We are moving our flexible solar cells from hand-coated sheets to film, and partner laboratories want the same equipment.
We need a four-station roll-to-roll slot die coater for pilot runs.

1. Quantity: 6 machines a year.
2. Film: plastic, 180 mm wide and up to 0.2 mm thick, on cores of 76.2 mm bore. Rolls reach 400 mm across and 50 kg. Speed up to 2 m/min, tension up to 100 N.
3. Four layers in one pass, each at least 140 mm wide and 10 to 40 µm thick when wet. Nothing may touch wet ink.
4. Ink is costly and comes in small batches. Each station must deliver at least 40 mL without a refill. The die must open for cleaning and go back without being set up afresh.
5. Each layer gets at least 25 s in hot air at full speed, at up to 110 °C. Solvent vapour stays below 25% of its lower explosive limit.
6. The film's edge is rewound within 2 mm.
7. Site: 7.5 x 1.2 m of floor, 2.4 m of height, 4.5 t at most. Heavy sections may be no longer than 2.0 m, because of the goods lift. The operator works from one long side.
8. Services: 380 V three-phase at 50 A, compressed air at 6 bar, and building extraction of 450 m³/h through 120 mm ducts.
9. The room is an ordinary laboratory, so the coating points need clean air. Electrical equipment to IEC 60204-1; moving parts guarded.
10. Works cost: no more than EUR 220,000 each.
11. The maker is a general machine builder with machining, grinding, sheet metal, welding, painting and assembly. Its suppliers offer castings, forgings, extrusions, mouldings, printed parts, heat treatment and plating.

# The design

## What the film and the rolls ask for

- **Full roll:** 50 kg is 500 N on a shaft that must stay open at one end.
- **Winding:** 100 N x 0.2 m = 20 N m.
- **Rollers:** a half wrap pulls with 2 x 100 = 200 N.
- **Ink:** 160 mm x 2 m/min x 40 µm = 12.8 mL/min.
- **Drying:** 25 s at 2 m/min needs 833 mm of hot chamber.
- **Power:** 50 A at 380 V is 33 kW. Allowing 6 kW for drives, fans and controls and 4 kW for the dies leaves 23 kW for drying.

## Layout

| Question | Chosen | Alternative | Why it loses |
|---|---|---|---|
| Carrying the rollers | Cantilevered from an upright backplate | Between two side plates | The front plate blocks the roll and the threading |
| Frame | Four coupled cabinets, 1530 to 1730 long | One frame of 6.36 m | Too long for the lift |
| Backplate | Steel, 25 thick | Steel, 40 thick | Adds 15 mm x 1.59 m x 6.3 m x 7850 kg/m³ = 1.2 t and breaks the mass limit |
| Metering | Syringe pump | Gear pump with a tank | Pump and tank hold back more ink |
| Film at dies 2 to 4 | Held down by a roller on the dried coat | All rollers below the film | Wrap falls to 1° and 9°, and the film misses the last backing roller |

The film runs left through a short pre-drying oven, then turns right over the first backing roller. It climbs and falls along a shallow arch through four long ovens. Rollers 13, 16 and 19 press the dried coat down, so backing rollers 14, 17 and 20 get 15° to 26° of wrap. Roller drives, air heaters and switchgear stand behind the backplate.

## Holding a coating gap

A stop on the backplate would put the plate's movement into the gap. Instead, two cheeks carry both the backing roller's bearings and the anvils for two micrometers. The die hangs on an air slide and lands on those micrometers. Two cylinders of 20 bore lift it 40 mm with 2 x 314 mm² x 0.5 N/mm² = 314 N.

The die is split. A 0.1 shim between the halves sets the slot and its 160 width. Two 6 mm dowels align the lips and lie in a slot of the carrier, so a cleaned die returns to its height within their 0.02 mm play. The first two dies lean 10° to point at their rollers' axes where the film lies on them.

A syringe of 25 bore and 102 stroke holds 491 mm² x 102 = 50 mL. At 2.1 mm/s it gives 62 mL/min. Ink at 6 bar pushes back with 295 N against a drive rated at 800 N.

## Tension, winding and the edge

Two geared rollers set the speed, with the film in an S round them. A dancer on each side trims its winder. A 25 mm air cylinder acts on a 100 mm lever, which falls to 93 mm at one end of the ±20° swing. The film's greatest moment is 200 N x 0.1 m = 20 N m. That needs 215 N, or 4.4 bar.

Each winder rides on two 35 mm bars and shifts ±15 mm to follow the edge.

- **Shaft:** 500 N x 244 mm = 122 N m, or 32 N/mm² at its 34 mm relief.
- **Bars:** with the carriage forward, 500 N x 225 mm / 2 = 56 N m each. If the 21.8 mm thread relief took it all, it would see 55 N/mm².
- **Gearmotor:** rated 45 N m, against the 20 needed.

## Drying within the supply

Each long oven has a clear chamber of 924 mm. Twelve slots, 180 x 2, blow down from 55 mm above the film. Each long oven gets 4 kW and the short one 2 kW, 18 kW in all. A fan sends 75 m³/h, or 0.025 kg/s, through the long oven's heater; 4 kW can warm that by 160 K.

The building's extraction draws a little more than the fans blow in, so air enters at the film slits and vapour stays inside. That needs 135 + 3 x 90 = 405 m³/h, counted as room air, and no exhaust fan of our own.

## Materials and processes for six a year

At this volume and price no mould or press tool pays for itself. Parts are cut, folded, turned or milled, and complex units are bought.

| Pieces | Material | Process and what it asks |
|---|---|---|
| Bases, decks, braces | S235 | Sawn or cut, welded; seats milled afterwards |
| Backplates | S235 | Portal mill, which places seats and bores from one datum |
| Frame | 6063 profile 30 x 30 | Sawn, drilled, tapped |
| Panels, roofs, covers, trunk | DC01 | Laser, and brake where folds add stiffness |
| Oven cases; liners and nozzles | DC01; 304 | Laser and brake; open corners |
| Idler shells; axles, winding shafts | 6061; C45 | Turned; shaft slots milled |
| Backing rollers | 42CrMo4 | Turned, hardened, ground, chromed |
| Dies | 17-4PH | Milled, aged, ground, lips lapped |
| Carriers, levers, carriages | 6061 | Milled from plate |
| Die insulators | Phenolic laminate | Sawn and drilled |
| Door panes; die guards | Polycarbonate; acrylic | Routed; laser-cut |

Bought: bearings, gearmotors, cylinders, slides, micrometers, pump stages, air heaters with fans, filter units, sensors, switchgear, hinges and screws.

## Order of assembly

1. Weld the bases, fit backplates and frames, and couple the cabinets.
2. Mount the bench-built heads and pumps, then idlers, dancers and winders.
3. Fit ducts, ovens, main drive and sensors; thread the film, then fit the switchgear.
4. Close end walls and roof, then wire and pipe.
5. Hang front doors, rear covers and pendants; test.

## Check against the brief

| Need | Verdict |
|---|---|
| Six a year | Met by process choice: no moulds or press tools |
| 180 mm film, 76.2 mm cores, 400 mm rolls | Met: roller faces 200, shaft body 74; a full roll clears the next roller by 35 mm |
| 50 kg roll | Shaft met: 32 N/mm², or 96 with a notch factor of 3, against about 200 for C45 in rotating bending. Bars not shown: their 55 leaves out the thread's notch and tightening, to be worked out before release. Too heavy to load by hand: it needs a roll lifter that reaches over the sill to the shaft, which adds to the cost |
| 2 m/min | Met: needs 8 rpm, the drive reaches 50 |
| 100 N tension | Met: 4.4 bar at the worst dancer angle |
| Coat 140 wide | Met: 160 |
| 10 to 40 µm, even | Flow met; evenness to be tested |
| Nothing touches wet ink | Met by the layout only if the coat is dry by then, which hangs on the drying tests: top-side rollers follow an oven |
| 40 mL per station | Met once the tubes and die are full of ink: 50 mL |
| Die returns to its setting | To be tested |
| 25 s in hot air | 27.7 s from end to end of the chamber, but room air drawn in at the slits cools its ends; to be tested |
| 110 °C | To be tested |
| Vapour below 25% | Estimated at 15% for 16 mL/min of solvent; to be tested |
| Edge within 2 mm | To be tested |
| Floor 7.5 x 1.2 m | Met: 6.53 x 1.07 m over handles and pendants |
| Height 2.4 m | Met: 2.10 m |
| Work from one long side | Met for threading; the main switch and six push buttons are on the ends. The buyer must agree to that, or they move to the front |
| 4.5 t | Not shown: 3.8 t specified, but parts estimated at 4.1 t, only 9% under the limit. The parts list must be totalled from supplier masses, and the machine is to be weighed |
| Sections of 2.0 m | Met: 1.81 m with its end handle |
| 50 A | 28 kW takes 43 A if the phases share it evenly. The servo supply loads only one, which then carries 33 A for heaters + 16 A = 49 A, so the fans and the 24 V supply must go on the other two; to be tested |
| 6 bar air | Met: the dancers need 4.4 bar |
| 450 m³/h | Open: 405 of room air leaves a chamber at 130 °C as 405 x 403 / 293 = 557. The buyer must say whether the 450 is counted cold; if not, the air flows must come down |
| Clean air | One H14 filter unit in the roof of each cabinet, up to 147 mm off the die's centre. The skirt reaches 149, so the fourth die is at the edge of the stream and its filter must move toward it; to be tested |
| IEC 60204-1, guarding | Ten switched doors and eight stop buttons; to be tested |
| EUR 220,000 | Not costed. Folded sheet, stock profile and bought units serve it; quotes and shop hours must be added up before release |

Trade-offs, and risks that stay open:

- At full width, thickness and speed a syringe lasts 50 / 12.8 = 3.9 minutes.
- The lip sinks an estimated 0.1 mm as the die warms, so the gap is trimmed hot.
- A lowered die is not locked. It follows the micrometers even with the doors open.
- Seven rollers run on dried coat, three of them between stations, and could mark a soft one. A trial with the buyer's inks must settle their surface.
- Drying depends on the building's extraction. If that fails, the fans blow vapour from the hot ovens into the cabinets, so the ovens' suction switches must cut heaters and pumps through the safety relay, not just the controller; the relay needs more inputs for them.
- The backplates make up about half the mass.

The model that follows still lacks the roll lifter, the suction switches' wiring to the safety relay and the fourth filter's move. The first two hold up its release: without them no full roll should be loaded and no solvent run.

design.py (build123d, millimetres) builds the pieces and their assembly, and ends with product, the parts list, where each made piece names the folder of its shop programs. Its other words: bodies: what moves as one, the first standing still; joins: how the copies of a body hold; joints: a tree, each at 0 in the pose drawn; stops: copies that meet at the end of a range; loops: pins that close a linkage; couples: gears, screws, belts and cables; cables: drawn only; order: each copy with the way it comes from, and how far; show: about six seconds of the product at work; yearly: how many are made in a year; spec: the ratings, loads, sizes and flows of such a product; drives: what moves each axis; tools: tool points with their payload; harnesses: wires and cables with their ends, holds and runs, cut to length. Part 1 of 7:

FILE: design.py
"""Four-station roll-to-roll slot die coater.

x runs along the line, y from the door faces (0) to the rear covers, z up from the floor.
What hangs on the backplate is drawn about its own axis in x and z, with y counted from the door faces.
Axles, caps, posts and the pendants' screws go in with thread locker.
Bought units that come with their fixing screws or slot nuts are drawn with them
"""
import math
from collections import Counter, defaultdict, namedtuple
from contextlib import contextmanager

from build123d import *


# ---------------------------------------------------------------- sizes
# Cabinets
CABINET_L = (1530, 1550, 1550, 1730)
CABINET_X = tuple(sum(CABINET_L[:i]) for i in range(4))
LENGTH, DEPTH, HEIGHT = sum(CABINET_L), 900, 2100
BASE_TOP, FRAME_TOP = 160, 1760
MID_Z = (BASE_TOP + FRAME_TOP) / 2
TUBE, TUBE_WALL, DECK_T, WELD_LAND = 50, 4, 8, 6
DECK = BASE_TOP + DECK_T
PAD, PAD_T, FOOT_IN = 100, 15, 65
LUG_W, LUG_T, LUG_H = 25, 16, 40
WALL, WALL_T = 465, 25  # the backplate's front face and thickness
BACK = WALL + WALL_T
BRACE_X = ((220, 1330), (1650, 2900), (3140, 4550), (4780, 6300))
BRACE_T, BRACE_H, BRACE_SCREWS = 20, 560, (50, 510)
BRACE_WAY, BRACE_WAY_D = (110, 130), 90  # for cables
WALL_NOTCH = 35  # clears the cross rails
RECESS, RECESS_R = 3, 6  # milled seats locate the heads and the roller beams
TIE_Z, TIE_SCREWS = (540, 1620), [(x, z) for x in (-22, 22) for z in (-12, 12)]
PORTS = [(x, 280) for x in (780, 1270, 1810, 2300, 2800, 3340, 3840, 4320, 4970, 5590, 6175)] + [(1950, 720), (3630, 980), (4120, 980), (4970, 760)]
PORT_D, PORT_PLATE, PORT_SCREWS = 50, 100, [(x, z) for x in (-42, 42) for z in (-42, 42)]

# Enclosure of profile 30 x 30, slot B8
PROFILE, SLOT, LIP, CORE_D = 30, 8.2, 2.2, 6.8
CORE = 6  # from the axis to the floor of a slot; fittings are screwed through the core
HALF = PROFILE / 2
OPENING_H = FRAME_TOP - BASE_TOP - 2 * PROFILE
SILL_SCREW_IN, GASKET_T = 250, 7.9
MULLION_Y = 475
PANEL_T, COVER_T, ROOF_T, PANE_T, GUARD_T = 1.2, 1.5, 2, 6, 5
ROOF = FRAME_TOP + ROOF_T
DOOR_GAP, DOOR_H = 2, OPENING_H - 6
DOOR_W = tuple((length - 2 * PROFILE) // 2 - 2 * DOOR_GAP for length in CABINET_L)
END_DOOR_W = int(MULLION_Y - HALF - PROFILE - 2 * DOOR_GAP)
END_PANEL_W = DEPTH - PROFILE - MULLION_Y - HALF
PANEL_BITE = 7.5  # of a panel's edge in a slot 9 deep
COVER_FOLD, COVER_LIP, COVER_TONGUE, COVER_SCREW_IN = 30, 15, 7.5, 25  # the rear covers' edges
RAIL_BOND = 480  # the earth screw through each rear roof and rear rail, from the cabinet's middle
WINDOW_W, END_WINDOW_W, WINDOW_H, PANE_LAP = 515, 185, 1300, 25
HINGE_Z, HINGE_OUT, LEAF_W, LEAF_T = (355, 1060, 1598), 7, 26, 3
HINGE_SCREWS = [(HALF + DOOR_GAP / 2, z) for z in (-16, 16)]
HINGE_HOLES = [(0, z - MID_Z + v) for z in HINGE_Z for _, v in HINGE_SCREWS]
HANDLE_SPAN, HANDLE_OUT = 425, 70
HANDLE_SCREWS, SWITCH_SCREWS = [(0, -HANDLE_SPAN / 2), (0, HANDLE_SPAN / 2)], [(-20, 0), (20, 0)]
CATCH_IN, STRIKER_T, STRIKER_SCREWS = 80, 8, [(-20, 0), (20, 0)]  # each leaf has its own switch, that far from its handle edge
SWITCH_T, SWITCH_X, END_SWITCH_Y = STRIKER_T + 18, DOOR_GAP + CATCH_IN, PROFILE + DOOR_GAP + CATCH_IN
END_SWITCH_HOLES = [s * (DEPTH / 2 - END_SWITCH_Y) + x for s in (-1, 1) for x, _ in SWITCH_SCREWS]
BUTTON_HOLE = 22.3  # 22 hole
LEFT_BUTTONS = [(x, z) for z in (330, 245) for x in (-80, 0, 80)]
RIGHT_BUTTONS = [(x, 355) for x in (-95, 0, 95)]
MAINS_INLET, AIR_INLET, GLAND_D, MAINS_D = (-48, -635), (48, -635), 32, 22
PANEL_STUD = (150, 420)  # earths the panel that carries the main switch
ISOLATOR_X, ISOLATOR_H, ISOLATOR_DEPTH, ISOLATOR_GLAND_Z, GLAND_L = (-50, 27), 100, 80, 24, 20  # the main switch's enclosure
ISOLATOR_SCREWS = [(x, z) for x in (-18, 18) for z in (-18, 18)]  # four-hole front mounting 36 x 36

# Roof
STACK_X, STACK_Y, STACK_D, STACK_SHEET = (905, 922, 922, 1010), 275, 120, 340  # exhaust stacks, from each cabinet's left end
STACK_SCREWS = [(x, y) for x in (-51, 51) for y in (-51, 51)]
FILTER_X, FILTER_Y, FILTER_W, FILTER_DEPTH, FILTER_H = (378, 400, 400, 442), 265, 345, 370, 180
FILTER_INLET, FILTER_CORD, GROMMET_D = (-129, 132), (215, -60), 12
SKIRT_W, SKIRT_H = 298, 60
FILTER_SCREWS = [(x, y) for x in (-184, 184) for y in (-130, 130)]
ROOF_SEAM, ROOF_SCREW_Y = 485, WALL + 11
TRUNK, TRUNK_Y, TRUNK_T, COLLAR, COLLAR_L = 230, 655, 1.5, 180, 32
TRUNK_Z = HEIGHT - TRUNK / 2
TRUNK_X, TRUNK_L, TRUNK_GAP = (750, 1665, 3215, 4765), (795, 1430, 1430, 930), 120
FLANGE_SCREWS = [(34 * u, 34 * v) for u in (-3, -1, 1, 3) for v in (-3, -1, 1, 3) if 3 in (abs(u), abs(v))]
TRUNK_INLET_D, TRUNK_INLET_IN = 160, 160
INTAKE_L, INTAKE_SCREWS = 190, [(x, y) for x in (-62, 62) for y in (-62, 62)]  # the filter that hangs in the inlet
TRUNK_SEAM = 62  # on the rear face, above the middle
TRUNK_RIVET_PITCH, TRUNK_RIVET_IN, TRUNK_RIVET_Z = 100, 18, 106
LEG_X = ((1030, 1230), (1990, 2890), (3540, 4440), (5100, 5540))
ELBOW_X, ELBOW_Y, DUCT_D = ((830, 1400), (1830,), (3380,), (4930,)), 824, 80
HOSE_BORE, HOSE_SCREWS = 76, [(-53, 0), (53, 0)]
TOWER, TOWER_LAMP_H = (250, 840), 50
TOWER_POLE = HEIGHT - ROOF - 3 * TOWER_LAMP_H
TOWER_SCREWS = [(-24, 0), (24, 0)]
TRACK_X, TRACK_L, PENDANT_X = (380, 3480), 2300, (1100, 4275)
TRACK_SCREWS = [(x, 0) for x in range(100, TRACK_L, 100)]
PENDANT_W, PENDANT_H, PENDANT_T, PENDANT_TILT = 340, 290, 75, 7
PENDANT_STOP, PENDANT_CORD = (120, 118), (115, 48)
CORD_X, COIL_D, COIL_TURNS = (260, 232), 26, 44  # where each coiled cord rises, from its pendant
CORD_SOCKETS, SOCKET_SCREWS = [(x + u + 10, 200) for x, u in zip(PENDANT_X, CORD_X)], [(-17, 0), (17, 0)]
HANGER_T, HANGER_W, HANGER_SCREW = 6, 50, (0, 70)
PENDANT_AT = (0, -108, -170)  # middle of its face, from the runner

# Web line: rollers by their numbers, (x, z)
WEB_Y, WEB_W, WEB_T = 280, 180, 0.2
ROLLER_D, FACE, DANCER_D = 80, 200, 70
FACE_0, FACE_1 = WEB_Y - FACE / 2, WEB_Y + FACE / 2
GEAR_MODULE, GEAR_TEETH, GEAR_W, GEAR_SLANT, BACKLASH = 3, 56, 20, 29, 0.15
GEAR_CENTRES = GEAR_MODULE * GEAR_TEETH
ROLLER = {1: (2146, 450), 2: (1897, 597), 3: (1816, 427), 4: (1473, 427), 5: (1390, 660), 6: (770, 660), 7: (695, 297), 8: (612, 450),
          9: (534, 538), 10: (450, 880), 11: (252, 962), 12: (443, 990), 13: (1560, 1148), 14: (1830, 1178), 15: (1984, 1193),
          16: (3110, 1296), 17: (3385, 1317), 18: (3533, 1306), 19: (4660, 1197), 20: (4925, 1170), 21: (5065, 1163), 22: (6186, 1022),
          24: (6107, 790), 25: (6026, 642), 26: (5887, 769), 27: (5809, 480), 28: (5732, 769), 29: (5418, 769), 30: (5285, 544), 31: (5026, 450)}
ROLLER[23] = (ROLLER[24][0] + GEAR_CENTRES * math.sin(math.radians(GEAR_SLANT)), ROLLER[24][1] - GEAR_CENTRES * math.cos(math.radians(GEAR_SLANT)))
WINDERS, DANCERS, BACKING, PULLING = (1, 31), (7, 27), (11, 14, 17, 20), (23, 24)
FREE_IDLERS = (2, 3, 4, 8, 9, 25, 26, 28, 29, 30)
STAYED_IDLERS = (5, 6, 10, 12, 13, 15, 16, 18, 19, 21, 22)
ANTICLOCKWISE = (2, 5, 6, 8, 10, 13, 16, 19, 24, 26, 28, 29)  # seen from the doors; 13, 16 and 19 hold the dried film down on the next backing roller
JOURNAL, SEAT, SHOULDER, RING_W = 30, 62, 38, 16  # bearing 6206
NOSE_JOURNAL, NOSE_SHOULDER, NOSE_RING_W = 35, 41, 14  # bearing 6007, at the front of winders and pull rollers
PILOT_D, SLIP, TIGHT = 20, 0.04, 0.06
TAKE_UP_W, TAKE_UP_Y, TAKE_UP_FOOT = 36, (FACE_0 - 18, FACE_0 - 2), -64
BEAM_TOP, BEAM_TOE, BEAM_FACE = -46, 24, WALL - 17  # the beam under a stayed roller
BEAM_HEEL = {"Roller stirrup": -90, "Slim roller stirrup": -66}  # roller 12 stands close over roller 10, and bears only 30 N
FLEXURE_D, FLEXURE_Y = 10, (FACE_1 + 8, FACE_1 + 46)  # the neck about which a stayed axle tilts
TAKE_UP_SCREWS = [(x, (TAKE_UP_FOOT + BEAM_TOP) / 2) for x in (-10, 10)]
SEAT_FIT, SHAFT_FIT = 0.02, 0.01  # the ring that turns is tight: N7 in shells, k6 on shafts
HOUSING_FIT, AXLE_FIT = 0.03, 0.03  # the ring that stands slips: H7 in housings, f7 on axles
RING_BORE, END_FLOAT = 55, 0.1  # between a pair of bearings; at each end of an idler
AXLE_0, AXLE_1 = FACE_0 - END_FLOAT, FACE_1 + END_FLOAT
FINE, RELIEF = 1.5, 4  # pitch of the fine threads, and the width of the groove in which a thread ends
LOCK_NUT_W, KEY_W, KEY_L, KEY_AT, KEY_FLOOR, KEY_TOP = 7, 8, 16, 3, 11, 18.3  # lock nut KM6 and key 8 x 7
GEAR_HUB, SHOULDER_L = 4, 20.2  # SHOULDER_L: of the shoulder screws
HOUSING_D, HOUSING_L, HOUSING_0 = 80, 100, WALL - 12
HOUSING_1 = HOUSING_0 + HOUSING_L
GEAR_END = HOUSING_1 + GEAR_HUB + GEAR_W
HOUSING_SCREWS = [(50 * math.sin(math.radians(a)), 50 * math.cos(math.radians(a))) for a in (0, 120, 240)]
DRIVE_FACE, DRIVE_LEG, DRIVE_FEET = 595, 120, [(-155, 0), (155, 0)]
WormBox = namedtuple("WormBox", "bore hub face spigot circle screw phase foot arm arm_angle motor")
WORM_BOX = {30: WormBox(14, 63, 29, 55, 65, 6, 0, 40, 85, 180, 40), 50: WormBox(25, 92, 43.5, 70, 85, 8, 45, 60, 100, -22, 60)}  # worm box 030 and 050
TORQUE_BOLT = {size: [tuple(Vector(box.arm, 0).rotate(Axis.Z, box.arm_angle))[:2]] for size, box in WORM_BOX.items()}
DANCER_ARM, DANCER_SWING, ARM_T = 100, 20, 12
ARM_FRONT, ARM_REAR = FACE_0 - 3 - ARM_T, FACE_1 + 10
TAIL_ROD = ((40, FACE_0 + 15), (25, ARM_REAR - 45), (40, ARM_REAR))  # diameter and end of each step
DANCER_LEVER, CYLINDER_SPAN, CYLINDER_Y = 100, 260, HOUSING_1 + 26
LEVER_W, LEVER_T, LEVER_HUB, LEVER_FORK, LEVER_PIN_D = 24, 15, 50, 45, 8  # each arm of the fork stands that far from its buffer
DANCER_STOP_D, BUFFER_D, BUFFER_BORE, BUFFER_L = 30, 50, 17, 25
BUFFER_0, LEVER_PIN_Y = HOUSING_1 + LEVER_T - BUFFER_L, HOUSING_1 + 1 + LEVER_T / 2
DANCER_STOP = tuple(Vector(0, (LEVER_W + BUFFER_D) / 2 / math.sin(math.radians(LEVER_FORK - DANCER_SWING))).rotate(Axis.Z, -LEVER_FORK))[:2]
SHAFT_D, CORE_BORE, CORE_OUTSIDE, ROLL_D = 74, 76.2, 92, {1: 200, 31: 135}  # 3 inch core
SHAFT_0, SHAFT_1, STRIP_1, BLADDER_R = 125, 430, 400, (22, 28)
STRIP_RESERVE = 1.5  # how much further a strip could go, so that it bears on the core
CARRIAGE_0, GUIDE_X, GUIDE_D, SHIFT = BACK + 25, 100, 35, 15
CARRIAGE_1, BUSH_D, BUSH_L = CARRIAGE_0 + FACE, 52, 135
WINDER_NUT, NECK_D, GUIDE_SEAT, SLOT_ANGLES = CARRIAGE_1 - 14, 42, 32, (0, 120, 240)  # the rear bearing ends at the nut
GUIDE_THREAD, GUIDE_PILOT, WINDER_HOLE = 24, BACK - 9, 80
STEM_Y, STEM_D, STEM_L = SHAFT_0 + 38, 6, 3.5  # the stem of a bladder
ACTUATOR_Z, ACTUATOR_SCREWS = -80, [(x, y) for x in (-40, 40) for y in (560, 680)]
SENSOR_ARM_T, SENSOR_ARM_SCREWS = 8, [(GUIDE_X + 28, z) for z in (-35, 35)]
SPLICE = ((1650, ROLLER[3][1] - ROLLER_D / 2 - 1), (5575, ROLLER[28][1] + ROLLER_D / 2 + WEB_T - 1))  # middle of each table top, just under the film
SPLICE_W, SPLICE_H, SPLICE_FRONT, SPLICE_BAR_X, SPLICE_PIVOT = 210, 105, 165, 70, (420, 12)
SPLICE_T, SPLICE_KNOB_Y, SPLICE_PARK, SPLICE_LIFT = 4, 181, 2, 15  # angles of a bar from the table: on its knob, and on its heel
SPLICE_SCREWS = [(-70, -SPLICE_H - 14), (70, -SPLICE_H - 14)]
EDGE_SENSORS = ((1857, 512, 0), (5358, 685, 14))  # x, z, lean
IONISERS = ((455, 610, 0), (5375, 560, 194))
AIR_KNIVES = ((445, 750, 35), (540, 750, 145))
KNIFE_SLOT = 0.05  # at 0.3 bar the two take 210 l/min, which leaves 5.6 bar at the valve island
STEM_END, LAMP_SOCKET_X = BACK + 12, -130
# The flanges of what is aimed at the film: their tapped holes set its angle, and slots leave it some degrees of trim
AIM_FLANGE, ARM_FLANGE, AIM_FLANGE_T, AIM_TRIM = 62, 40, 6, 8
TRAYS, TRAY_L, TRAY_SCREWS = ((1835, 820), (5070, 820)), 600, [(-200, 25), (200, 25)]
LAMPS, LAMP_SCREWS = ((270, 1485), (1820, 1570), (3590, 1595), (4900, 1530)), [(x, z) for x in (-180, 180) for z in (-22, 22)]

# Coating heads, from the backing roller's axis
BED_X, BED_FRONT, BED_TOP, BED_T = (-155, 45), 135, -62, 25
BED_SCREWS, RIB_X = [(-130, BED_TOP - BED_T / 2), (25, BED_TOP - BED_T / 2)], -45
RIB_T, RIB_H = 20, 130
CHEEK_T, CHEEK_SCREW_X, CHEEK_BACK, CHEEK_TOP = 25, (-70, 28), -130, 215
CHEEK_Y = (FACE_0 - 3 - CHEEK_T / 2, FACE_1 + 3 + CHEEK_T / 2)
HEAD_FRONT, HEAD_REAR = CHEEK_Y[0] - CHEEK_T / 2, CHEEK_Y[1] + CHEEK_T / 2
ENCODER_SCREWS = [(x, z) for x in (-26, 26) for z in (-26, 26)]
COLUMN_T, COLUMN_TOP, COLUMN_SCREW_Z = 20, 235, 200
HEAD_JOURNAL, HEAD_SEAT, HEAD_RING_W, ROOT_R = 25, 52, 15, 0.8  # bearing 6205
SLIDE_SCREWS = [(WEB_Y + y, z) for y in (-30, 30) for z in (100, 210)]
TABLE_X, SWIVEL_Z, SWIVEL_D = -85, 170, 10
TABLE_SCREWS = [(WEB_Y + y, SWIVEL_Z) for y in (-30, 30)]
DIE_LIFT, SLIDE_STROKE = 40, 50  # the micrometers end the stroke before the slide does
SLIDE_PORT = (-120, 223)  # two hoses: 6 bar lifts the die; its weight and 0.5 bar lower it onto the micrometers, with 93 N on each
MICROMETER_STEM = 16
CARRIER_T, YOKE_Z, YOKE_T, MICROMETER_X = 25, 260, 25, -107
YOKE_SCREWS = [(TABLE_X + CARRIER_T / 2, WEB_Y + y) for y in (-70, 70)]
DIE_L, DIE_T, DIE_TOP, COAT_W, COAT_GAP = 190, 35, 125, 160, 0.15
SHIM_T = 0.1  # ink of 10 mPa s at 3.2 mL/min drops 1700 Pa in the slot, four times its own head
LIP_Z, MANIFOLD_Z, HEATER_AT, CARTRIDGE_D = ROLLER_D / 2 + WEB_T + COAT_GAP, 88, (19, 73), 10
DIE_0, DIE_1 = WEB_Y - DIE_L / 2, WEB_Y + DIE_L / 2
DIE_ROW, INSULATOR_T, INSULATOR_Z = 106, 8, 75  # the row of screws and dowels; the plate between die and carrier
DIE_SEAT, SEAT_TOP = -DIE_T - INSULATOR_T, DIE_TOP + 2
DIE_BOLTS, DIE_MOUNTS, DIE_DOWELS = ([(WEB_Y + s * y, DIE_ROW) for s in (-1, 1)] for y in (27, 81, 54))
DOWEL_D, DOWEL_L, DOWEL_IN, DOWEL_PLAY = 6, 60, 8, 0.02
DOWEL_SLOT_FLOOR = DOWEL_IN - DOWEL_L - 1  # in the carrier
DOWEL_SLOT = (WEB_Y - 61, WEB_Y + 61, *(DIE_ROW + s * (DOWEL_D + DOWEL_PLAY) / 2 for s in (-1, 1)), DOWEL_D / 2)
DIE_JACKS = [(WEB_Y + y, 115) for y in (-41, 41)]  # screws M6 part the halves for cleaning
MANIFOLD_D, LIP_W, DIE_SHOULDER = 10, 0.8, 70  # straight manifold
BLEED, BLEED_D = (WEB_Y - 68, MANIFOLD_Z + 4.5), 2  # from the crown of the manifold
DIE_LEAN = (10, 10, 0, 0)  # each slot points at its roller's axis, where the film is wrapped on it; the first two lean upstream
DIE_HANDLE_X, DIE_HANDLE_Y = 24, (WEB_Y - 65, WEB_Y + 65)
GUARD_KNOB, BOX_BOTTOM, SOCKET_Z, PLUG_L = (-107, 160), -150, -118, 32
PILOT_LAMP, HEATER_SOCKETS = (-103, SOCKET_Z), {"upstream": (-26, SOCKET_Z), "downstream": (4, SOCKET_Z)}
GAUGE_SCREWS = [(CHEEK_Y[0], -5), (CHEEK_Y[0], 20)]
VALVE_ARM_T, VALVE_ARM_Z, VALVE_ARM_Y = 6, (COLUMN_SCREW_Z - 27, COLUMN_SCREW_Z + 13), HEAD_REAR + 12
VALVE_FOOT, VALVE_PORT, VALVE_PLUG, INK_BORE = 16, 30, 12, 2.5  # from the middle of the ink valve to its foot and its ports
VALVE_AT, VALVE_SCREWS = Vector(100, VALVE_ARM_Y - VALVE_FOOT, COLUMN_SCREW_Z), [(-33, 0), (-21, 0)]
BOTTLE_AT, BOTTLE_D, BOTTLE_H, BOTTLE_SCREWS = Vector(172, 415, 58), 56, 100, [(0, 15), (0, 50)]

# Ovens: middle x, underside z, length, the roller before it, lie of the air heater, its elbow
OVENS = ((1075, 490, 500, 5, 135, ELBOW_X[0][1]), (995, 905, 1000, 12, 30, ELBOW_X[0][0]), (2542, 1075, 1000, 15, 0, ELBOW_X[1][0]),
         (4092, 1090, 1000, 18, 0, ELBOW_X[2][0]), (5630, 928, 1000, 21, 0, ELBOW_X[3][0]))
OVEN_H, OVEN_FRONT, OVEN_T, OVEN_BACK_T, OVEN_SEAM, LINER_T = 410, 110, 2, 3, 1, 1
WOOL, END_WOOL, LINER_BACK, LINER_BEVEL, NOZZLE_Y, AIR_PORT_D = 55, 35, 430, 12, 388, 76
LINER_FRONT, THROAT = OVEN_FRONT + 27, 3  # the chamber's front wall; its throat stands that far round the hatch opening
# The dampers are set to 90 m3/h (the first 135), a little more than the fans blow in: 15 enters a long oven's slits at 1.3 m/s, 7 the short one's.
# Air of 166 C then holds each chamber at 130 C, for 3.7 kW with the walls' loss (the short one 1.9); 16 mL/min of solvent stays at 15% of its explosive limit.
SLIT_H, OUTER_SLIT_H, PROBE_D, HEATER_AIR = 12, 8, 6, 170
NOZZLE_BOX_L, NOZZLE_BOX_H, NOZZLE_BOX_FRONT, NOZZLE_GAP = 720, 32, 165, 55  # over the film in each long oven
JET_W, JET_PITCH, JET_COUNT, BOX_WINDOW_X = 2, 60, 12, (60, 340)
HATCH_W, HATCH_Z, HATCH_FRONT, HATCH_LAP = {500: 340, 1000: 820}, (-120, 110), 80, 22
SEAL_T, SEAL_FREE = 3, 4  # the hatch's sponge seal, shut and open
HATCH_HINGE_X, HATCH_PIN = {500: 100, 1000: 340}, (78, -147)
STRAP_SCREWS, KNUCKLE_SCREWS = [(-17, -87), (17, -87), (0, -15)], [(-30, -162), (30, -162)]
LATCH_Z, LATCH_SCREWS, KEEPER_SCREWS = 65, [(x, z) for x in (-22, 22) for z in (50, 80)], [(18, 146), (34, 146)]
BUMPER_X, BUMPER_Z = {500: (-50, 50), 1000: (-290, 0, 290)}, -181
BUMPER_L = (34, 45, 34, 34, 34)  # those of oven 1 stop its hatch short of the oven below
OVEN_SCREW_IN, OVEN_SCREW_Z, BRACKET_SCREWS = 55, 175, [(-22, -28), (22, -28)]
HEATER_SCREWS, HEATER_Y, HEATER_END, FAN_END = [(x, z) for x in (-50, 50) for z in (-50, 50)], 625, -220, -410
FAN_SCREWS = [(HEATER_Y + y, z) for y in (-55, 55) for z in (-55, 55)]
BLOWER_SOCKETS = {  # circuit: plug, x, distance of the socket's mouth from the axis, its diameter
    "air heater": ("M23 6", -170, 85, 23), "air flow": ("M12 4", -100, 85, 12), "thermocouple": ("M12 4", -40, 85, 12), "fan": ("M12 power", HEATER_END - 60, 110, 12)}
SHROUD_W, SHROUD_FRONT, SHROUD_SCREW_X = 310, 208, 168

# Syringe pumps: the lower right corner of each case
PUMPS = ((325, 380), (2697, 478), (3452, 707), (4572, 660))
PUMP_W, PUMP_H, PUMP_FRONT, PUMP_REAR, PUMP_SIDE_T = 235, 320, 300, WALL - 1, 12
PUMP_Y = PUMP_FRONT + 75
PUMP_CABLE, PUMP_PORTS = (PUMP_Y + 35, 170), {1: PORTS[3], 3: PORTS[13]}  # the other pumps are wired from behind
PUMP_FOOT_SCREW, SHELF_LAP, SHELF_GUSSET = [(-PUMP_SIDE_T / 2, PUMP_Y)], 14, 100
SHELF_T, SHELF_SCREWS, PUMP_STOP = 4, [(-200, 60), (-100, 60)], (-195, 118)
PUMP_COVER_SCREWS = [(-PUMP_SIDE_T / 2, z) for z in (12, PUMP_H - 15)]  # the left side is folded from the front and needs none
PUMP_VENTS, PUMP_VENT_L, PUMP_VENT_H = [(PUMP_Y + y, PUMP_H - 55) for y in (-28, 42)], 50, 5
SYRINGE_X, SYRINGE_BORE, STROKE, SCREW_LEAD = 28, 25, 102, 2  # 50 mL
PUSHER_Z, FILLED = 165, 10
HOLDER_Z, HOLDER_T, HOLDER_OUT = 205, 18, 52
BARREL_D, BARREL_THREAD, BORE_END, BARREL_TOP, JACKET_D = 38, 33, 320, 372, 50
CROWN, JACKET_LEAD = BORE_END - 1 - FILLED, BARREL_TOP - 12
OUTLET_D, OUTLET_TOP = 14, BARREL_TOP + 14
HEAD_CLIP = (VALVE_AT.X, 10)  # the ink tube's last clip, from the backing roller's axis
INK_CLIPS = ((), ((2550, 990, 180), (2100, 990, 180)), (), ((4725, 1010, -60), (4880, 910, 0)))  # x, z and lie of each ink tube's further clips
GROOVE_D, SEAL_CORD = 21.6, 2
PUSHER_SCREWS = [(PUMP_Y + y, PUSHER_Z - 8) for y in (-9, 9)]
PUSHER_SLOT = (PUMP_Y - 16, PUMP_Y + 16, PUSHER_Z + FILLED - STROKE - 36, PUSHER_Z + FILLED + 6, 4)
VANE_Z, VANE_H, LIMIT_H, OVERRUN = PUSHER_Z - 15, 10, 6, 1  # each limit switch trips that far before the stroke ends
STAGE_X, STAGE_SCREWS = -42, [(PUMP_Y + y, z) for y in (-23, 23) for z in (25, 193)]
HOLDER_SCREWS = [(PUMP_Y + y, HOLDER_Z + HOLDER_T / 2) for y in (-24, 24)]

# Switchgear and air, behind the backplate
SWITCH_PLATE, SWITCH_PLATE_W, SWITCH_PLATE_H, SWITCH_PLATE_Y = (3840, 590), 1190, 680, BACK + 22
SWITCH_BOX_W, SWITCH_BOX_H, SWITCH_BOX_REAR, SWITCH_BOX_T = 1200, 700, BACK + 300, 1.5
SWITCH_BOX_SCREWS = [(x, s * (SWITCH_BOX_H / 2 + 8)) for x in (-500, 0, 500) for s in (-1, 1)]
BOX_ENTRY, BOX_VENT, EARTH_BAR = (BACK + 8, BACK + 118, -55, 130), (BACK + 205, 240), (440, -285)
EARTH_BAR_L, EARTH_BAR_WAYS, EARTH_BAR_SCREWS = 144, 12, [(-82, 0), (82, 0)]
SWITCH_PLATE_SCREWS = [(x, s * (SWITCH_PLATE_H / 2 - 12)) for x in (-400, 400) for s in (-1, 1)]
ROW_Z, SERVO_W, SERVO_DEPTH = (200, -225), 80, 120
DIN_RAILS = ((0, 1100), (255, 670))  # middle and length, in each row
SERVO_X, STEPPER_X, DRIVER_SCREWS = range(-510, -200, 84), -150, [(0, -76), (0, 76)]
RAIL_DEVICES = {  # row, x, width, height, depth, modules, what it is, finish, grams
    "Circuit breakers": (0, -430, 216, 85, 75, 12, "circuit breakers 400 V on a comb: 63 A residual-current, 40 A three-pole, 16 A, 2 x 6 A, and an earth terminal", "white plastic", 1500),
    "Heater contactor": (0, -270, 75, 85, 110, 3, "contactor 3-pole 400 V 50 A, coil 24 V, with mirror contact", "grey plastic", 850),
    "Drive contactor": (0, -195, 45, 80, 90, 3, "contactor 3-pole 400 V 25 A, coil 24 V, with mirror contact", "grey plastic", 400),
    "Power supply": (0, -120, 65, 125, 125, 1, "power supply 230 V to 24 V 480 W with electronic fuses of 4 A and 8 A", "aluminium", 1200),
    "Safety relay": (0, 30, 200, 100, 115, 8, "modular safety relay 24 V, two channels each for eight stop buttons and ten doors, with feedback loop", "yellow plastic", 900),
    "Controller": (0, 345, 400, 100, 85, 10, "programmable controller 24 V 20 W with fieldbus, output, counter, analogue and thermocouple modules, sensor supplies limited to 2 A", "dark grey plastic", 1500),
    "Solid-state relays": (1, 110, 360, 100, 120, 13, "fused solid-state relays on heat sinks: 5 three-phase 400 V 10 A, 8 single-phase 230 V 3 A, inputs 24 V", "black plastic", 3600),
    "Terminals": (1, 440, 281, 56, 60, 54, "terminal strip 800 V, 54 ways of 2.5 mm2, with jumpers and earth terminals", "grey plastic", 650),
}
AIR_SET, VALVE_ISLAND, AIR_SCREWS = (130, 330), (2790, 380), [(-60, 0), (60, 0)]

# Wiring ducts: each runs outward from the duct that feeds it
DUCT_Z, RISER_X = 1635, (3195, 4485)
DUCTS = {  # fed by, corner (x, z), where it begins beyond the corner, end (x, z), width
    "Panel duct": (None, (RISER_X[0], SWITCH_PLATE[1]), 75, (RISER_X[1] - 75, SWITCH_PLATE[1]), 100),
    "Left riser": ("Panel duct", (RISER_X[0], SWITCH_PLATE[1]), -40, (RISER_X[0], DUCT_Z + 40), 80),
    "Right riser": ("Panel duct", (RISER_X[1], SWITCH_PLATE[1]), -40, (RISER_X[1], DUCT_Z + 40), 80),
    "Left top duct": ("Left riser", (RISER_X[0], DUCT_Z), 40, (45, DUCT_Z), 80),
    "Middle top duct": ("Right riser", (RISER_X[1], DUCT_Z), 40, (3400, DUCT_Z), 40),
    "Right top duct": ("Right riser", (RISER_X[1], DUCT_Z), 40, (6250, DUCT_Z), 80),
    **{f"Drop duct {k}": ("Left top duct" if x < RISER_X[0] else "Right top duct", (x, DUCT_Z), 40, (x, z), 40)
       for k, (x, z) in enumerate(((60, 520), (360, 540), (1170, 1000), (1950, 500), (2700, 580), (5220, 500)), 1)},
}
DUCT_RUNS = {  # lengths that butt on each other are drawn as one, with their lids on
    "Panel duct": ("Panel duct",),
    "Left ducts": ("Left riser", "Left top duct", *(f"Drop duct {k}" for k in range(1, 6))),
    "Right ducts": ("Right riser", "Middle top duct", "Right top duct", "Drop duct 6"),
}
RUN_OF = {duct: run + "-1" for run, ducts in DUCT_RUNS.items() for duct in ducts}
FINGER_W, FINGER_PITCH, BREAKOUT_LEAD, BREAKOUT_GRID, CORNER_ROOM = 20, 40, 70, 30, 270
CABLE_HOLE, ROOF_WAY_Z, EARTH_STUDS = 16, 1712, [(x, 1480) for x in (1400, 2950, 4190, 5900)]
STUD_PAIR = [(-15, 0), (15, 0)]
FEEDER_GLAND = (-490, SWITCH_PLATE_Y + 40)  # in the roof of the switch box, over the breakers' supply side
CONDUIT_D, CONDUIT_X, CONDUIT_Y, CONDUIT_Z, CONDUIT_BEND = 40, 3230, 640, 1700, 160
CONDUIT = [Vector(x, CONDUIT_Y, z) for x, z in ((360, CONDUIT_Z), (CONDUIT_X, CONDUIT_Z), (CONDUIT_X, 1350))]
CONDUIT_POSTS = [(x, CONDUIT_Z) for x in range(400, 3100, 525)]

# How far the doors open, and where a pendant is pushed first
FULL_SWING = round(180 + 2 * math.degrees(math.atan((HINGE_OUT - LEAF_T) / LEAF_W)), 1)  # the hinge's leaves meet
DOOR_SWING = {"door 1": FULL_SWING, "door 2": 173, "door 3": 151, "door 4": 173, "door 5": 173, "door 6": 173, "door 7": 144, "door 8": FULL_SWING,
              "left end door": 167, "right end door": 167}
PENDANT_ASIDE = {"door 2": {"pendant 1": 1400}, "door 6": {"pendant 2": 1400}}

# ---------------------------------------------------------------- circuits
Circuit = namedtuple("Circuit", "source cable amps cores")  # cores in the order of the device's pins; a dash leaves one free
CIRCUITS = {
    "servo": Circuit("Servo drive", "6x0.75 screened flex servo cable", 2.8, "U V W PE D+ D-"),
    "stepper": Circuit("Stepper drive", "4x0.5 screened cable", 2, "A+ A- B+ B-"),
    "air heater": Circuit("Solid-state relays", "4x1.5 silicone cable", 6.1, "L1 L2 PE L3"),
    "die heater": Circuit("Solid-state relays", "3x0.75 silicone cable", 2.2, "L N PE"),
    "fan": Circuit("Terminals", "3x0.75 cable", 0.3, "L N PE"),
    "24 V": Circuit("Terminals", "2x0.5 cable", 0.35, "+24V - 0V"),
    "thermocouple": Circuit("Controller", "2x0.25 screened compensating cable", 0, "K+ K-"),
    "contact": Circuit("Controller", "2x0.25 cable", 0.01, "+24V in"),
    "air flow": Circuit("Controller", "3x0.25 cable", 0.02, "+24V flow - suction"),
    "limits": Circuit("Controller", "4x0.25 cable", 0.04, "+24V full 0V empty"),
    "lamp": Circuit("Controller", "2x0.25 cable", 0.02, "out 0V"),
    "tower": Circuit("Controller", "4x0.25 cable", 0.2, "red amber 0V green"),
    "analogue": Circuit("Controller", "3x0.25 screened cable", 0.1, "+24V in 0V"),
    "moving analogue": Circuit("Controller", "3x0.25 screened robot cable", 0.1, "+24V in 0V"),
    "encoder": Circuit("Controller", "4x0.25 screened cable", 0.1, "+24V A 0V B"),
    "fieldbus": Circuit("Controller", "4x0.5 screened robot cable", 1.3, "+24V D+ 0V D-"),
    "axis bus": Circuit("Controller", "4x0.5 screened robot cable", 1.3, "SAFE24V D+ 0V D-"),  # isolated ports, powered by the safety relay alone
    "safety": Circuit("Safety relay", "4x0.25 cable", 0.01, "11 12 21 22"),
    "dump valve": Circuit("Safety relay outputs", "4x0.25 cable", 0.2, "A1 A2 21 22"),
}
COMMON_NETS = {"PE": "green-yellow", "N": "light blue", "+24V": "red", "SAFE24V": "violet", "0V": "blue", "0V>PE": "green-yellow"}
PHASES = "L1 L2 L3"
PANEL_LINKS = (  # from, to, mm2, amps, wires
    ("Circuit breakers", "Earth bar", 16, 0, "PE"),
    ("Circuit breakers", "Heater contactor line", 16, 33, PHASES),
    ("Heater contactor", "Solid-state relays", 16, 33, PHASES),
    ("Circuit breakers", "Solid-state relays", 10, 5, "N"),
    ("Earth bar", "Solid-state relays", 10, 0, "PE"),
    ("Circuit breakers", "Drive contactor line", 6, 16, "L N"),
    ("Drive contactor", "Servo supply", 6, 16, "L N"),
    ("Earth bar", "Servo supply", 6, 0, "PE"),
    ("Power supply", "Earth bar", 2.5, 0, "0V>PE"),
    ("Circuit breakers", "Power supply", 1.5, 2.3, "L N"),
    ("Circuit breakers", "Terminals", 1.5, 2.3, "L N"),
    *(("Earth bar", device, 2.5, 0, "PE") for device in ("Terminals", "Power supply")),
    ("Power supply", "Terminals", 1.5, 3.8, "+24V 0V"),
    *(("Power supply", device, 1.5, amps, "+24V 0V") for device, amps in (("Controller", 6), ("Stepper drive", 6), ("Safety relay", 5))),
    *(("Safety relay outputs", device, 0.5, 0.3, "A1 A2 21 22") for device in ("Heater contactor coil", "Drive contactor coil")),
    *(("Safety relay outputs", device, 0.5, 0.3, "A1 A2") for device in ("Stepper drive", "Controller")),
    *(("Safety relay outputs", f"Servo drive {n}", 0.5, 0.05, "STO1 STO2 0V") for n in range(1, 5)),
    ("Safety relay outputs", "Controller", 1.5, 3.9, "SAFE24V"),
    ("Controller outputs", "Solid-state relays inputs", 0.25, 0.2, " ".join([f"oven{k}" for k in range(5)] + [f"die{n}{half}" for n in range(1, 5) for half in "ab"] + ["0V"])),
    *(("Earth bar", f"earth {n}", 10, 0, "PE") for n in range(1, 5)),
)
CONTACTORS = ("Heater contactor", "Drive contactor")  # the line terminals are entered from the front, above; the load terminals from below
UPPER_TIERS = {"Safety relay": "outputs", "Controller": "outputs", "Solid-state relays": "inputs", **dict.fromkeys(CONTACTORS, "coil")}  # a second row of terminals
FIELDBUS = ("Controller", "Stepper drive", *(f"Servo drive {n}" for n in (4, 3, 2, 1)))
SERVO_OF = {11: 1, 14: 1, 1: 2, 17: 2, 20: 3, 31: 3, 24: 4}  # roller: drive
CUT_LENGTHS = {  # the free length from each end or hold onward
    "air flow 0": 355, "air flow 1": 325, "air flow 2": 305, "air flow 3": 315, "air flow 4": 455, "air heater 0": 270, "air heater 1": 360,
    "air heater 2": 290, "air heater 3": 300, "air heater 4": 360, "air inlet": 135, "air knife 1": 235, "air knife 2": 310, "air set outlet": 275,
    "box fan": 300, "box gland": 113, "Circuit breakers": 160, "conduit inlet": 3175, "conduit outlet": 440, "Controller": 155,
    "Controller outputs": 155, "dancer 1": 230, "dancer 1 tie": 160, "dancer 2": 390, "dancer 2 tie": 160, "dancer cylinder 1": 255,
    "dancer cylinder 2": 370, "die lift 1": 320, "die lift 2": 475, "die lift 3": 335, "die lift 4": 480, "door 1": 585, "door 2": 640, "door 3": 575,
    "door 4": 630, "door 5": 585, "door 6": 640, "door 7": 565, "door 8": 630, "downstream heater": 340, "downstream socket 1": 530,
    "downstream socket 2": 535, "downstream socket 3": 610, "downstream socket 4": 710, "Drive contactor": 165, "Drive contactor coil": 165,
    "Drive contactor line": 335, "dump valve": 435, "earth 1": 175, "earth 2": 160, "earth 3": 160, "earth 4": 180, "Earth bar": 465,
    "edge sensor 1": 195, "edge sensor 2": 325, "edge sensor 2 tie": 150, "encoder 1": 710, "encoder 2": 720, "encoder 3": 835, "encoder 4": 890,
    "fan 0": 210, "fan 1": 330, "fan 2": 270, "fan 3": 280, "fan 4": 260, "filter 1": 195, "filter 2": 195, "filter 3": 195, "filter 4": 195,
    "grommet 1": 510, "grommet 2": 495, "grommet 3": 505, "grommet 4": 510, "Heater contactor": 160, "Heater contactor coil": 165,
    "Heater contactor line": 355, "ink clip 1a": 185, "ink clip 2a": 465, "ink clip 2b": 300, "ink clip 2c": 185, "ink clip 3a": 185,
    "ink clip 4a": 200, "ink clip 4b": 350, "ink clip 4c": 185, "jacket 1": 395, "jacket 2": 500, "jacket 3": 395, "jacket 4": 410,
    "left button 1": 345, "left button 2": 270, "left button 4": 345, "left button 5": 270, "left button 6": 200, "left end door": 505,
    "mains gland": 1225, "motor 1": 515, "motor 1 tie": 170, "motor 11": 220, "motor 14": 240, "motor 17": 255, "motor 20": 300, "motor 24": 625,
    "motor 31": 550, "motor 31 tie": 170, "panel stud": 120, "pendant 1": 610, "pendant 2": 600, "pilot lamp 1": 515, "pilot lamp 2": 640,
    "pilot lamp 3": 510, "pilot lamp 4": 755, "Power supply": 140, "pump 1": 225, "pump 1 limits": 165, "pump 1 motor": 140, "pump 1 stop": 240,
    "pump 2": 570, "pump 2 gland": 690, "pump 2 limits": 140, "pump 2 motor": 160, "pump 2 stop": 150, "pump 3": 220, "pump 3 limits": 165,
    "pump 3 motor": 140, "pump 3 stop": 240, "pump 4": 400, "pump 4 gland": 535, "pump 4 limits": 140, "pump 4 motor": 160, "pump 4 stop": 150,
    "rear bond 1": 560, "rear bond 2": 565, "rear bond 3": 555, "rear bond 4": 525, "rewind shift": 320, "rewind shift tie": 160,
    "right button 1": 440, "right button 2": 470, "right button 3": 520, "right end door": 560, "Safety relay": 155, "Safety relay outputs": 155,
    "Servo drive 1": 345, "Servo drive 2": 345, "Servo drive 3": 345, "Servo drive 4": 345, "Servo supply": 160, "signal": 380,
    "Solid-state relays": 180, "Solid-state relays inputs": 180, "static eliminator 1": 195, "static eliminator 2": 255, "Stepper drive": 160,
    "supply": 40, "switched side": 530, "syringe 1": 235, "syringe 2": 270, "syringe 3": 265, "syringe 4": 200, "Terminals": 205,
    "thermocouple 0": 420, "thermocouple 1": 295, "thermocouple 2": 305, "thermocouple 3": 315, "thermocouple 4": 460, "unwind shift": 320,
    "unwind shift tie": 160, "upstream heater": 340, "upstream socket 1": 555, "upstream socket 2": 565, "upstream socket 3": 580,
    "upstream socket 4": 740, "valve coils": 310, "valve outlet": 350, "valve outlets": 590, "valve port": 125, "valve supply": 240,
    "work lamp 1": 225, "work lamp 2": 165, "work lamp 3": 165, "work lamp 4": 175,
}

# ---------------------------------------------------------------- features
# Sketches across an axis have the coordinates (y, z) for X, (x, z) for Y and (x, y) for Z.
X, Y, Z = Vector(1, 0, 0), Vector(0, 1, 0), Vector(0, 0, 1)
CUT, CENTRE = Mode.SUBTRACT, [(0, 0)]


def rect(u0, u1, v0, v1, radius=0):
    with BuildSketch(mode=Mode.PRIVATE) as sketch:
        with Locations(((u0 + u1) / 2, (v0 + v1) / 2)):
            if radius:
                RectangleRounded(abs(u1 - u0), abs(v1 - v0), radius)
            else:
                Rectangle(abs(u1 - u0), abs(v1 - v0))
    return sketch.sketch


def oblong(width, height, radius=0):
    return rect(-width / 2, width / 2, -height / 2, height / 2, radius)


def discs(spots, d):
    with BuildSketch(mode=Mode.PRIVATE) as sketch:
        with Locations(*spots):
            Circle(d / 2)
    return sketch.sketch


def hexagons(spots, flats):
    with BuildSketch(mode=Mode.PRIVATE) as sketch:
        with Locations(*spots):
            RegularPolygon(flats / 2, 6, major_radius=False)
    return sketch.sketch


def outline(corners):
    """A polygon through (u, v), or (u, v, radius) where the corner is round."""
    points = [corner[:2] for corner in corners]
    if sum(a[0] * b[1] - a[1] * b[0] for a, b in zip(points, points[1:] + points[:1])) < 0:
        points.reverse()
    with BuildSketch(mode=Mode.PRIVATE) as sketch:
        Polygon(*points, align=None)
        for u, v, radius in (corner for corner in corners if len(corner) == 3):
            fillet(sketch.vertices().sort_by_distance((u, v, 0))[0], radius)
    return sketch.sketch


def folded(path, t, inside=None):
    """The section of sheet t thick whose middle follows path; the inside radius is t unless given."""
    inside = inside or t
    points = [Vector(*point) for point in path]
    normals = [Z.cross(b - a).normalized() for a, b in zip(points, points[1:])]
    sides = {1: [], -1: []}
    for point, before, after in zip(points, normals[:1] + normals, normals + normals[-1:]):
        turn = before.cross(after).Z
        for side, corners in sides.items():
            corner = point + (before + after) * (side * t / 2 / (1 + before.dot(after)))
            radius = () if abs(turn) < 1e-6 else (inside if turn * side > 0 else inside + t,)
            corners.append((corner.X, corner.Y, *radius))
    return outline(sides[1] + sides[-1][::-1])


def across(axis):
    return Plane.YZ if axis == X else Plane.XZ if axis == Y else Plane.XY


def prism(axis, sketch, start, end, mode=Mode.ADD):
    """Extrudes a sketch along an axis."""
    extrude(sketch.moved(Pos(axis * min(start, end)) * across(axis).location), abs(end - start), dir=axis, mode=mode)


def block(x0, x1, y0, y1, z0, z1, mode=Mode.ADD):
    prism(Z, rect(x0, x1, y0, y1), z0, z1, mode)


def rods(axis, spots, d, start, end):
    prism(axis, discs(spots, d), start, end)


def holes(axis, spots, d, start, end):
    prism(axis, discs(spots, d), start, end, CUT)


def turned(axis, corners, mode=Mode.ADD):
    """Revolves the half section (diameter, station) or (diameter, station, radius) about an axis."""
    radial = Y if axis == X else X
    section = outline([(d / 2, *rest) for d, *rest in corners])
    revolve(section.moved(Plane((0, 0, 0), radial, radial.cross(axis)).location), Axis((0, 0, 0), axis), mode=mode)


def stepped(axis, start, steps, edge=0.5):
    """A shaft from start through rising steps of (diameter, end), chamfered at both ends."""
    corners, at = [], start
    for d, end in steps:
        corners += [(d, at), (d, end)]
        at = end
    first, last = steps[0][0], steps[-1][0]
    turned(axis, [(0, start), (first - 2 * edge, start), (first, start + edge), *corners[1:-1], (last, at - edge), (last - 2 * edge, at), (0, at)])


def relief(d, end, pitch=FINE):
    """The step of a shaft in which its thread runs out."""
    return round(d - 1.5 * pitch, 1), end

def bent_rod(points, d, radius):
    with BuildLine(mode=Mode.PRIVATE) as path:
        FilletPolyline(*points, radius=radius)
    start = Plane(points[0], z_dir=Vector(points[1]) - Vector(points[0]))
    sweep(discs(CENTRE, d).moved(start.location), path.wire())


def own_screws(axis, spots, d, seat, tip):
    """The screws that come with a bought unit: heads on seat, shanks to tip."""
    rods(axis, spots, d, seat, tip)
    rods(axis, spots, 1.7 * d, seat, seat + math.copysign(d / 2, seat - tip))


COARSE = {3: 0.5, 4: 0.7, 5: 0.8, 6: 1, 8: 1.25, 10: 1.5, 12: 1.75, 16: 2, 20: 2.5}


def threads(axis, spots, d, start, end, male=True, pitch=None):
    places = [across(axis).from_local_coords(spot) for spot in spots]
    return [{"male": male, "d": d, "pitch": pitch or COARSE[d], "from": list(p + axis * start), "to": list(p + axis * end)} for p in places]


def tapped(axis, spots, d, start, end, pitch=None):
    return threads(axis, spots, d, start, end, False, pitch)


# ---------------------------------------------------------------- standard parts
def make_cap_screw(d, length):
    head, key = {4: (7, 3), 5: (8.5, 4), 6: (10, 5), 8: (13, 6), 10: (16, 8)}[d]
    with BuildPart() as screw:
        rods(Z, CENTRE, d, -length, 0)
        rods(Z, CENTRE, head, 0, d)
        prism(Z, hexagons(CENTRE, key), d / 2, d, CUT)
    return screw.part


def make_button_screw(d, length):
    head, key = {4: (7.6, 2.5), 5: (9.5, 3), 6: (10.5, 4), 8: (14, 5)}[d]
    with BuildPart() as screw:
        turned(Z, [(0, -length), (d, -length), (d, 0), (head, 0), (head, 0.12 * d), (0.85 * d, 0.55 * d), (0, 0.55 * d)])
        prism(Z, hexagons(CENTRE, key), 0.2 * d, d, CUT)
    return screw.part


def make_shoulder_screw():
    with BuildPart() as screw:
        stepped(Z, -30, [(6, -SHOULDER_L), (8 - SLIP, 0), (13, 5.5)])
        prism(Z, hexagons(CENTRE, 4), 2, 6, CUT)
    return screw.part


def make_bearing(bore, outside, width):
    """With chamfered rings and a shield on each side."""
    inner, outer, shield = bore + round(0.32 * (outside - bore)), outside - round(0.28 * (outside - bore)), 0.5
    half = [(bore, 1), (bore + 2, 0), (inner, 0), (inner, shield), (outer, shield), (outer, 0), (outside - 2, 0), (outside, 1)]
    with BuildPart() as bearing:
        turned(Z, half + [(d, width - z) for d, z in half[::-1]])
    return bearing.part


def make_lock_nut():
    """KM nut 6."""
    with BuildPart() as nut:
        turned(Y, [(JOURNAL, 0), (SHOULDER, 0), (45, 2), (45, LOCK_NUT_W), (JOURNAL, LOCK_NUT_W)])
        with BuildSketch(Plane.XZ):
            with PolarLocations(22.5, 4):
                Rectangle(4, 5)
        extrude(amount=-LOCK_NUT_W, mode=CUT)
    return nut.part


def make_dowel(d, length):
    with BuildPart() as dowel:
        stepped(Z, 0, [(d, length)], 0.6)
    return dowel.part


# ---------------------------------------------------------------- bases and backplates
def box_section():
    return oblong(TUBE, TUBE, TUBE_WALL + 1) - oblong(TUBE - 2 * TUBE_WALL, TUBE - 2 * TUBE_WALL, 1)


def make_base_beam(length):
    """Mitred at both ends; the long side faces -y."""
    end, side = length / 2, TUBE / 2
    with BuildPart() as beam:
        prism(X, box_section(), -end, end)
        prism(Z, outline([(-end - 1, -side - 1), (end + 1, -side - 1), (end - TUBE - 1, side + 1), (TUBE + 1 - end, side + 1)]), -TUBE, TUBE, Mode.INTERSECT)
        if length != DEPTH:
            holes(Z, [(s * (end - SILL_SCREW_IN), HALF - side) for s in (-1, 1)], 6, 0, side)
    return beam.part


def make_base_cross_beam():
    with BuildPart() as beam:
        prism(Y, box_section(), TUBE - DEPTH / 2, DEPTH / 2 - TUBE)
        holes(Z, CENTRE, 6, -TUBE, 0)  # vent for welding
    return beam.part


def make_foot_pad():
    with BuildPart() as pad:
        prism(Z, rect(0, PAD, 0, PAD, 2), -PAD_T, 0)
        holes(Z, [(FOOT_IN, FOOT_IN)], 16, -PAD_T, 0)
    return pad.part


def make_levelling_foot():
    with BuildPart() as foot:
        turned(Z, [(0, 0), (90, 0), (90, 12, 5), (50, 26, 20), (24, 29), (16, 29), (16, 145), (0, 145)])
        prism(Z, hexagons(CENTRE, 24), 29, 56)
    return foot.part


def make_lug(bore):
    with BuildPart() as lug:
        prism(X, rect(-LUG_T, 0, -LUG_H / 2, LUG_H / 2, 2), 0, LUG_W)
        holes(X, [(-LUG_T / 2, 0)], bore, 0, LUG_W)
    return lug.part


def make_deck(i):
    """Between the sills, with a land for the weld; it reaches to the next cabinet's."""
    end, side = CABINET_L[i] / 2 - WELD_LAND, DEPTH / 2 - PROFILE - WELD_LAND
    with BuildPart() as deck:
        prism(Z, rect(PROFILE * (i == 0) - end, end - PROFILE * (i == 3), -side, side, 5), 0, DECK_T)
    return deck.part


def make_brace(stock=0):
    """Its upright edge is milled after welding; stock is what the blank has there."""
    with BuildPart() as brace:
        prism(X, outline([(-stock, 0), (300, 0), (300, 40), (50, BRACE_H), (-stock, BRACE_H)]), -BRACE_T / 2, BRACE_T / 2)
        holes(X, [BRACE_WAY], BRACE_WAY_D, -BRACE_T, BRACE_T)
        if not stock:
            holes(Y, [(0, z) for z in BRACE_SCREWS], 10, 0, 30)
    return brace.part


def wall_seats(i):
    left = CABINET_X[i]
    return [(x0 - left, x1 - left, z0, z1) for x0, x1, z0, z1 in line.wall_seats if left < x0 < left + CABINET_L[i]]


def make_backplate(i):
    """Drawn from the cabinet's left end, with the holes of all that hangs on it."""
    left, length, notch = CABINET_X[i], CABINET_L[i], PROFILE + 1
    by_size = defaultdict(list)
    for x, z, *size in line.wall_holes:
        if left < x < left + length:
            by_size[tuple(size)].append((x - left, z))
    with BuildPart() as plate:
        block(notch if i == 0 else 0, length - (notch if i == 3 else 0), WALL, BACK, DECK, FRAME_TOP)
        for x in (0, length):
            prism(Y, rect(x - WALL_NOTCH, x + WALL_NOTCH, FRAME_TOP - WALL_NOTCH, FRAME_TOP + WALL_NOTCH, 10), WALL, BACK, CUT)
        for seat in wall_seats(i):
            prism(Y, rect(*seat, RECESS_R), WALL, WALL + RECESS, CUT)
        for (d, start, end), spots in by_size.items():
            holes(Y, spots, d, start, end)
        holes(Y, [(x, FRAME_TOP - 70) for x in (200, length - 200)], 30, WALL, BACK)  # for shackles
        holes(Z, [((a + b) / 2, ROOF_SCREW_Y) for a, b in roof_spans(i)], 5, FRAME_TOP - 14, FRAME_TOP)
    return plate.part


def make_tie_plate():
    with BuildPart() as plate:
        prism(Y, oblong(80, 48, 4), -8, 0)
        own_screws(Y, TIE_SCREWS, 8, -8, 14)
    return plate.part


def make_entry_plate(cable=0):
    with BuildPart() as plate:
        prism(Y, oblong(PORT_PLATE, PORT_PLATE, 3), -2, 0)
        own_screws(Y, PORT_SCREWS, 4, -2, 8)
        if cable:
            rods(Y, CENTRE, cable + 8, -6, 0)
            holes(Y, CENTRE, cable, -6, 0)
    return plate.part


# ---------------------------------------------------------------- enclosure
def profile_section():
    """30 x 30 with four slots B8."""
    half = [(SLOT / 2, HALF + 1), (SLOT / 2, HALF - LIP), (8.25, HALF - LIP), (8.25, 10.25), (4, CORE)]
    slot = outline(half + [(-u, v) for u, v in half[::-1]])
    with BuildSketch(mode=Mode.PRIVATE) as section:
        RectangleRounded(PROFILE, PROFILE, 2)
        Circle(CORE_D / 2, mode=CUT)
        with PolarLocations(0, 4):
            add(slot, mode=CUT)
    return section.sketch


def make_post(length, key_ways, fittings):
    """The key reaches the rails' screws through the cross holes."""
    with BuildPart() as post:
        prism(Z, profile_section(), -length / 2, length / 2)
        for axis in key_ways:
            holes(axis, [(0, s * (length / 2 - HALF)) for s in (-1, 1)], 6.2, -HALF, HALF)
        holes(Y, fittings, 6, -HALF, HALF)
    return post.part


def make_rail(length, upright=(), level=(), tap=5, sill=False, key_ways=()):
    """Tapped M8 in both ends, and through the core, upright or level, at these distances from the middle."""
    with BuildPart() as rail:
        prism(X, profile_section(), -length / 2, length / 2)
        for s in (-1, 1):
            holes(X, CENTRE, 8, s * length / 2, s * (length / 2 - 18))
        for axis, stations in ((Z, upright), (Y, level)):
            if stations:
                holes(axis, [(x, 0) for x in stations], tap, -HALF, HALF)
        if key_ways:
            holes(Z, [(x, 0) for x in key_ways], 6.2, -HALF, HALF)
        if sill:
            spots = [(s * (length / 2 + PROFILE - SILL_SCREW_IN), 0) for s in (-1, 1)]
            holes(Z, spots, 6.4, -HALF, HALF)
            holes(Z, spots, 11, CORE + 4, HALF)  # lets the head through the slot's lips
    return rail.part


def make_head_rail(i):
    middle = CABINET_L[i] / 2
    track = [start + x - CABINET_X[i] - middle for start in TRACK_X for x, _ in TRACK_SCREWS]
    level = [x for x in track if abs(x) < middle] + [s * SWITCH_X + x for s in (-1, 1) for x, _ in SWITCH_SCREWS]
    return make_rail(CABINET_L[i] - 2 * PROFILE, [(a + b) / 2 - middle for a, b in roof_spans(i)], level)


def make_rear_rail(i):
    covers = [s * (DOOR_W[i] / 2 + DOOR_GAP) + x for s in (-1, 1) for x, _ in cover_screws(DOOR_W[i])]
    return make_rail(CABINET_L[i] - 2 * PROFILE, [RAIL_BOND], covers)


def make_cross_rail():
    """The key reaches a mullion's screw through it."""
    roof_screws, mullions = ([s * (y - DEPTH / 2) for s in (-1, 1)] for y in (ELBOW_Y, MULLION_Y))
    return make_rail(DEPTH - 2 * PROFILE, roof_screws, END_SWITCH_HOLES, key_ways=mullions)


def make_door_rail(width):
    """Tapped for the striker near its -x end."""
    return make_rail(width - 2 * PROFILE, level=[CATCH_IN - width / 2 + x for x, _ in STRIKER_SCREWS])


def slot_pan(width, height):
    """A sheet flush with the face of a profile frame, whose edges are cranked at 45 degrees into the slots round an opening of that size."""
    face, foot = 1 + PANEL_T / 2, HALF - SLOT / 2 + PANEL_T / 2
    fall = foot - face
    for axis, span, run in ((Z, width, height), (X, height, width)):
        edge, side = span / 2 + PANEL_BITE, span / 2 - 3
        left, right = ((s * (side - fall / 2), face + fall / 2) for s in (-1, 1))
        strips = (([left, (fall - side, face), (side - fall, face), right], 15.5), ([(-edge, foot), (-side, foot), left], 8.6), ([right, (side, foot), (edge, foot)], 8.6))
        for path, notch in strips:
            prism(axis, folded(path if axis == Z else [(v, u) for u, v in path], PANEL_T, 5), notch - run / 2, run / 2 - notch)
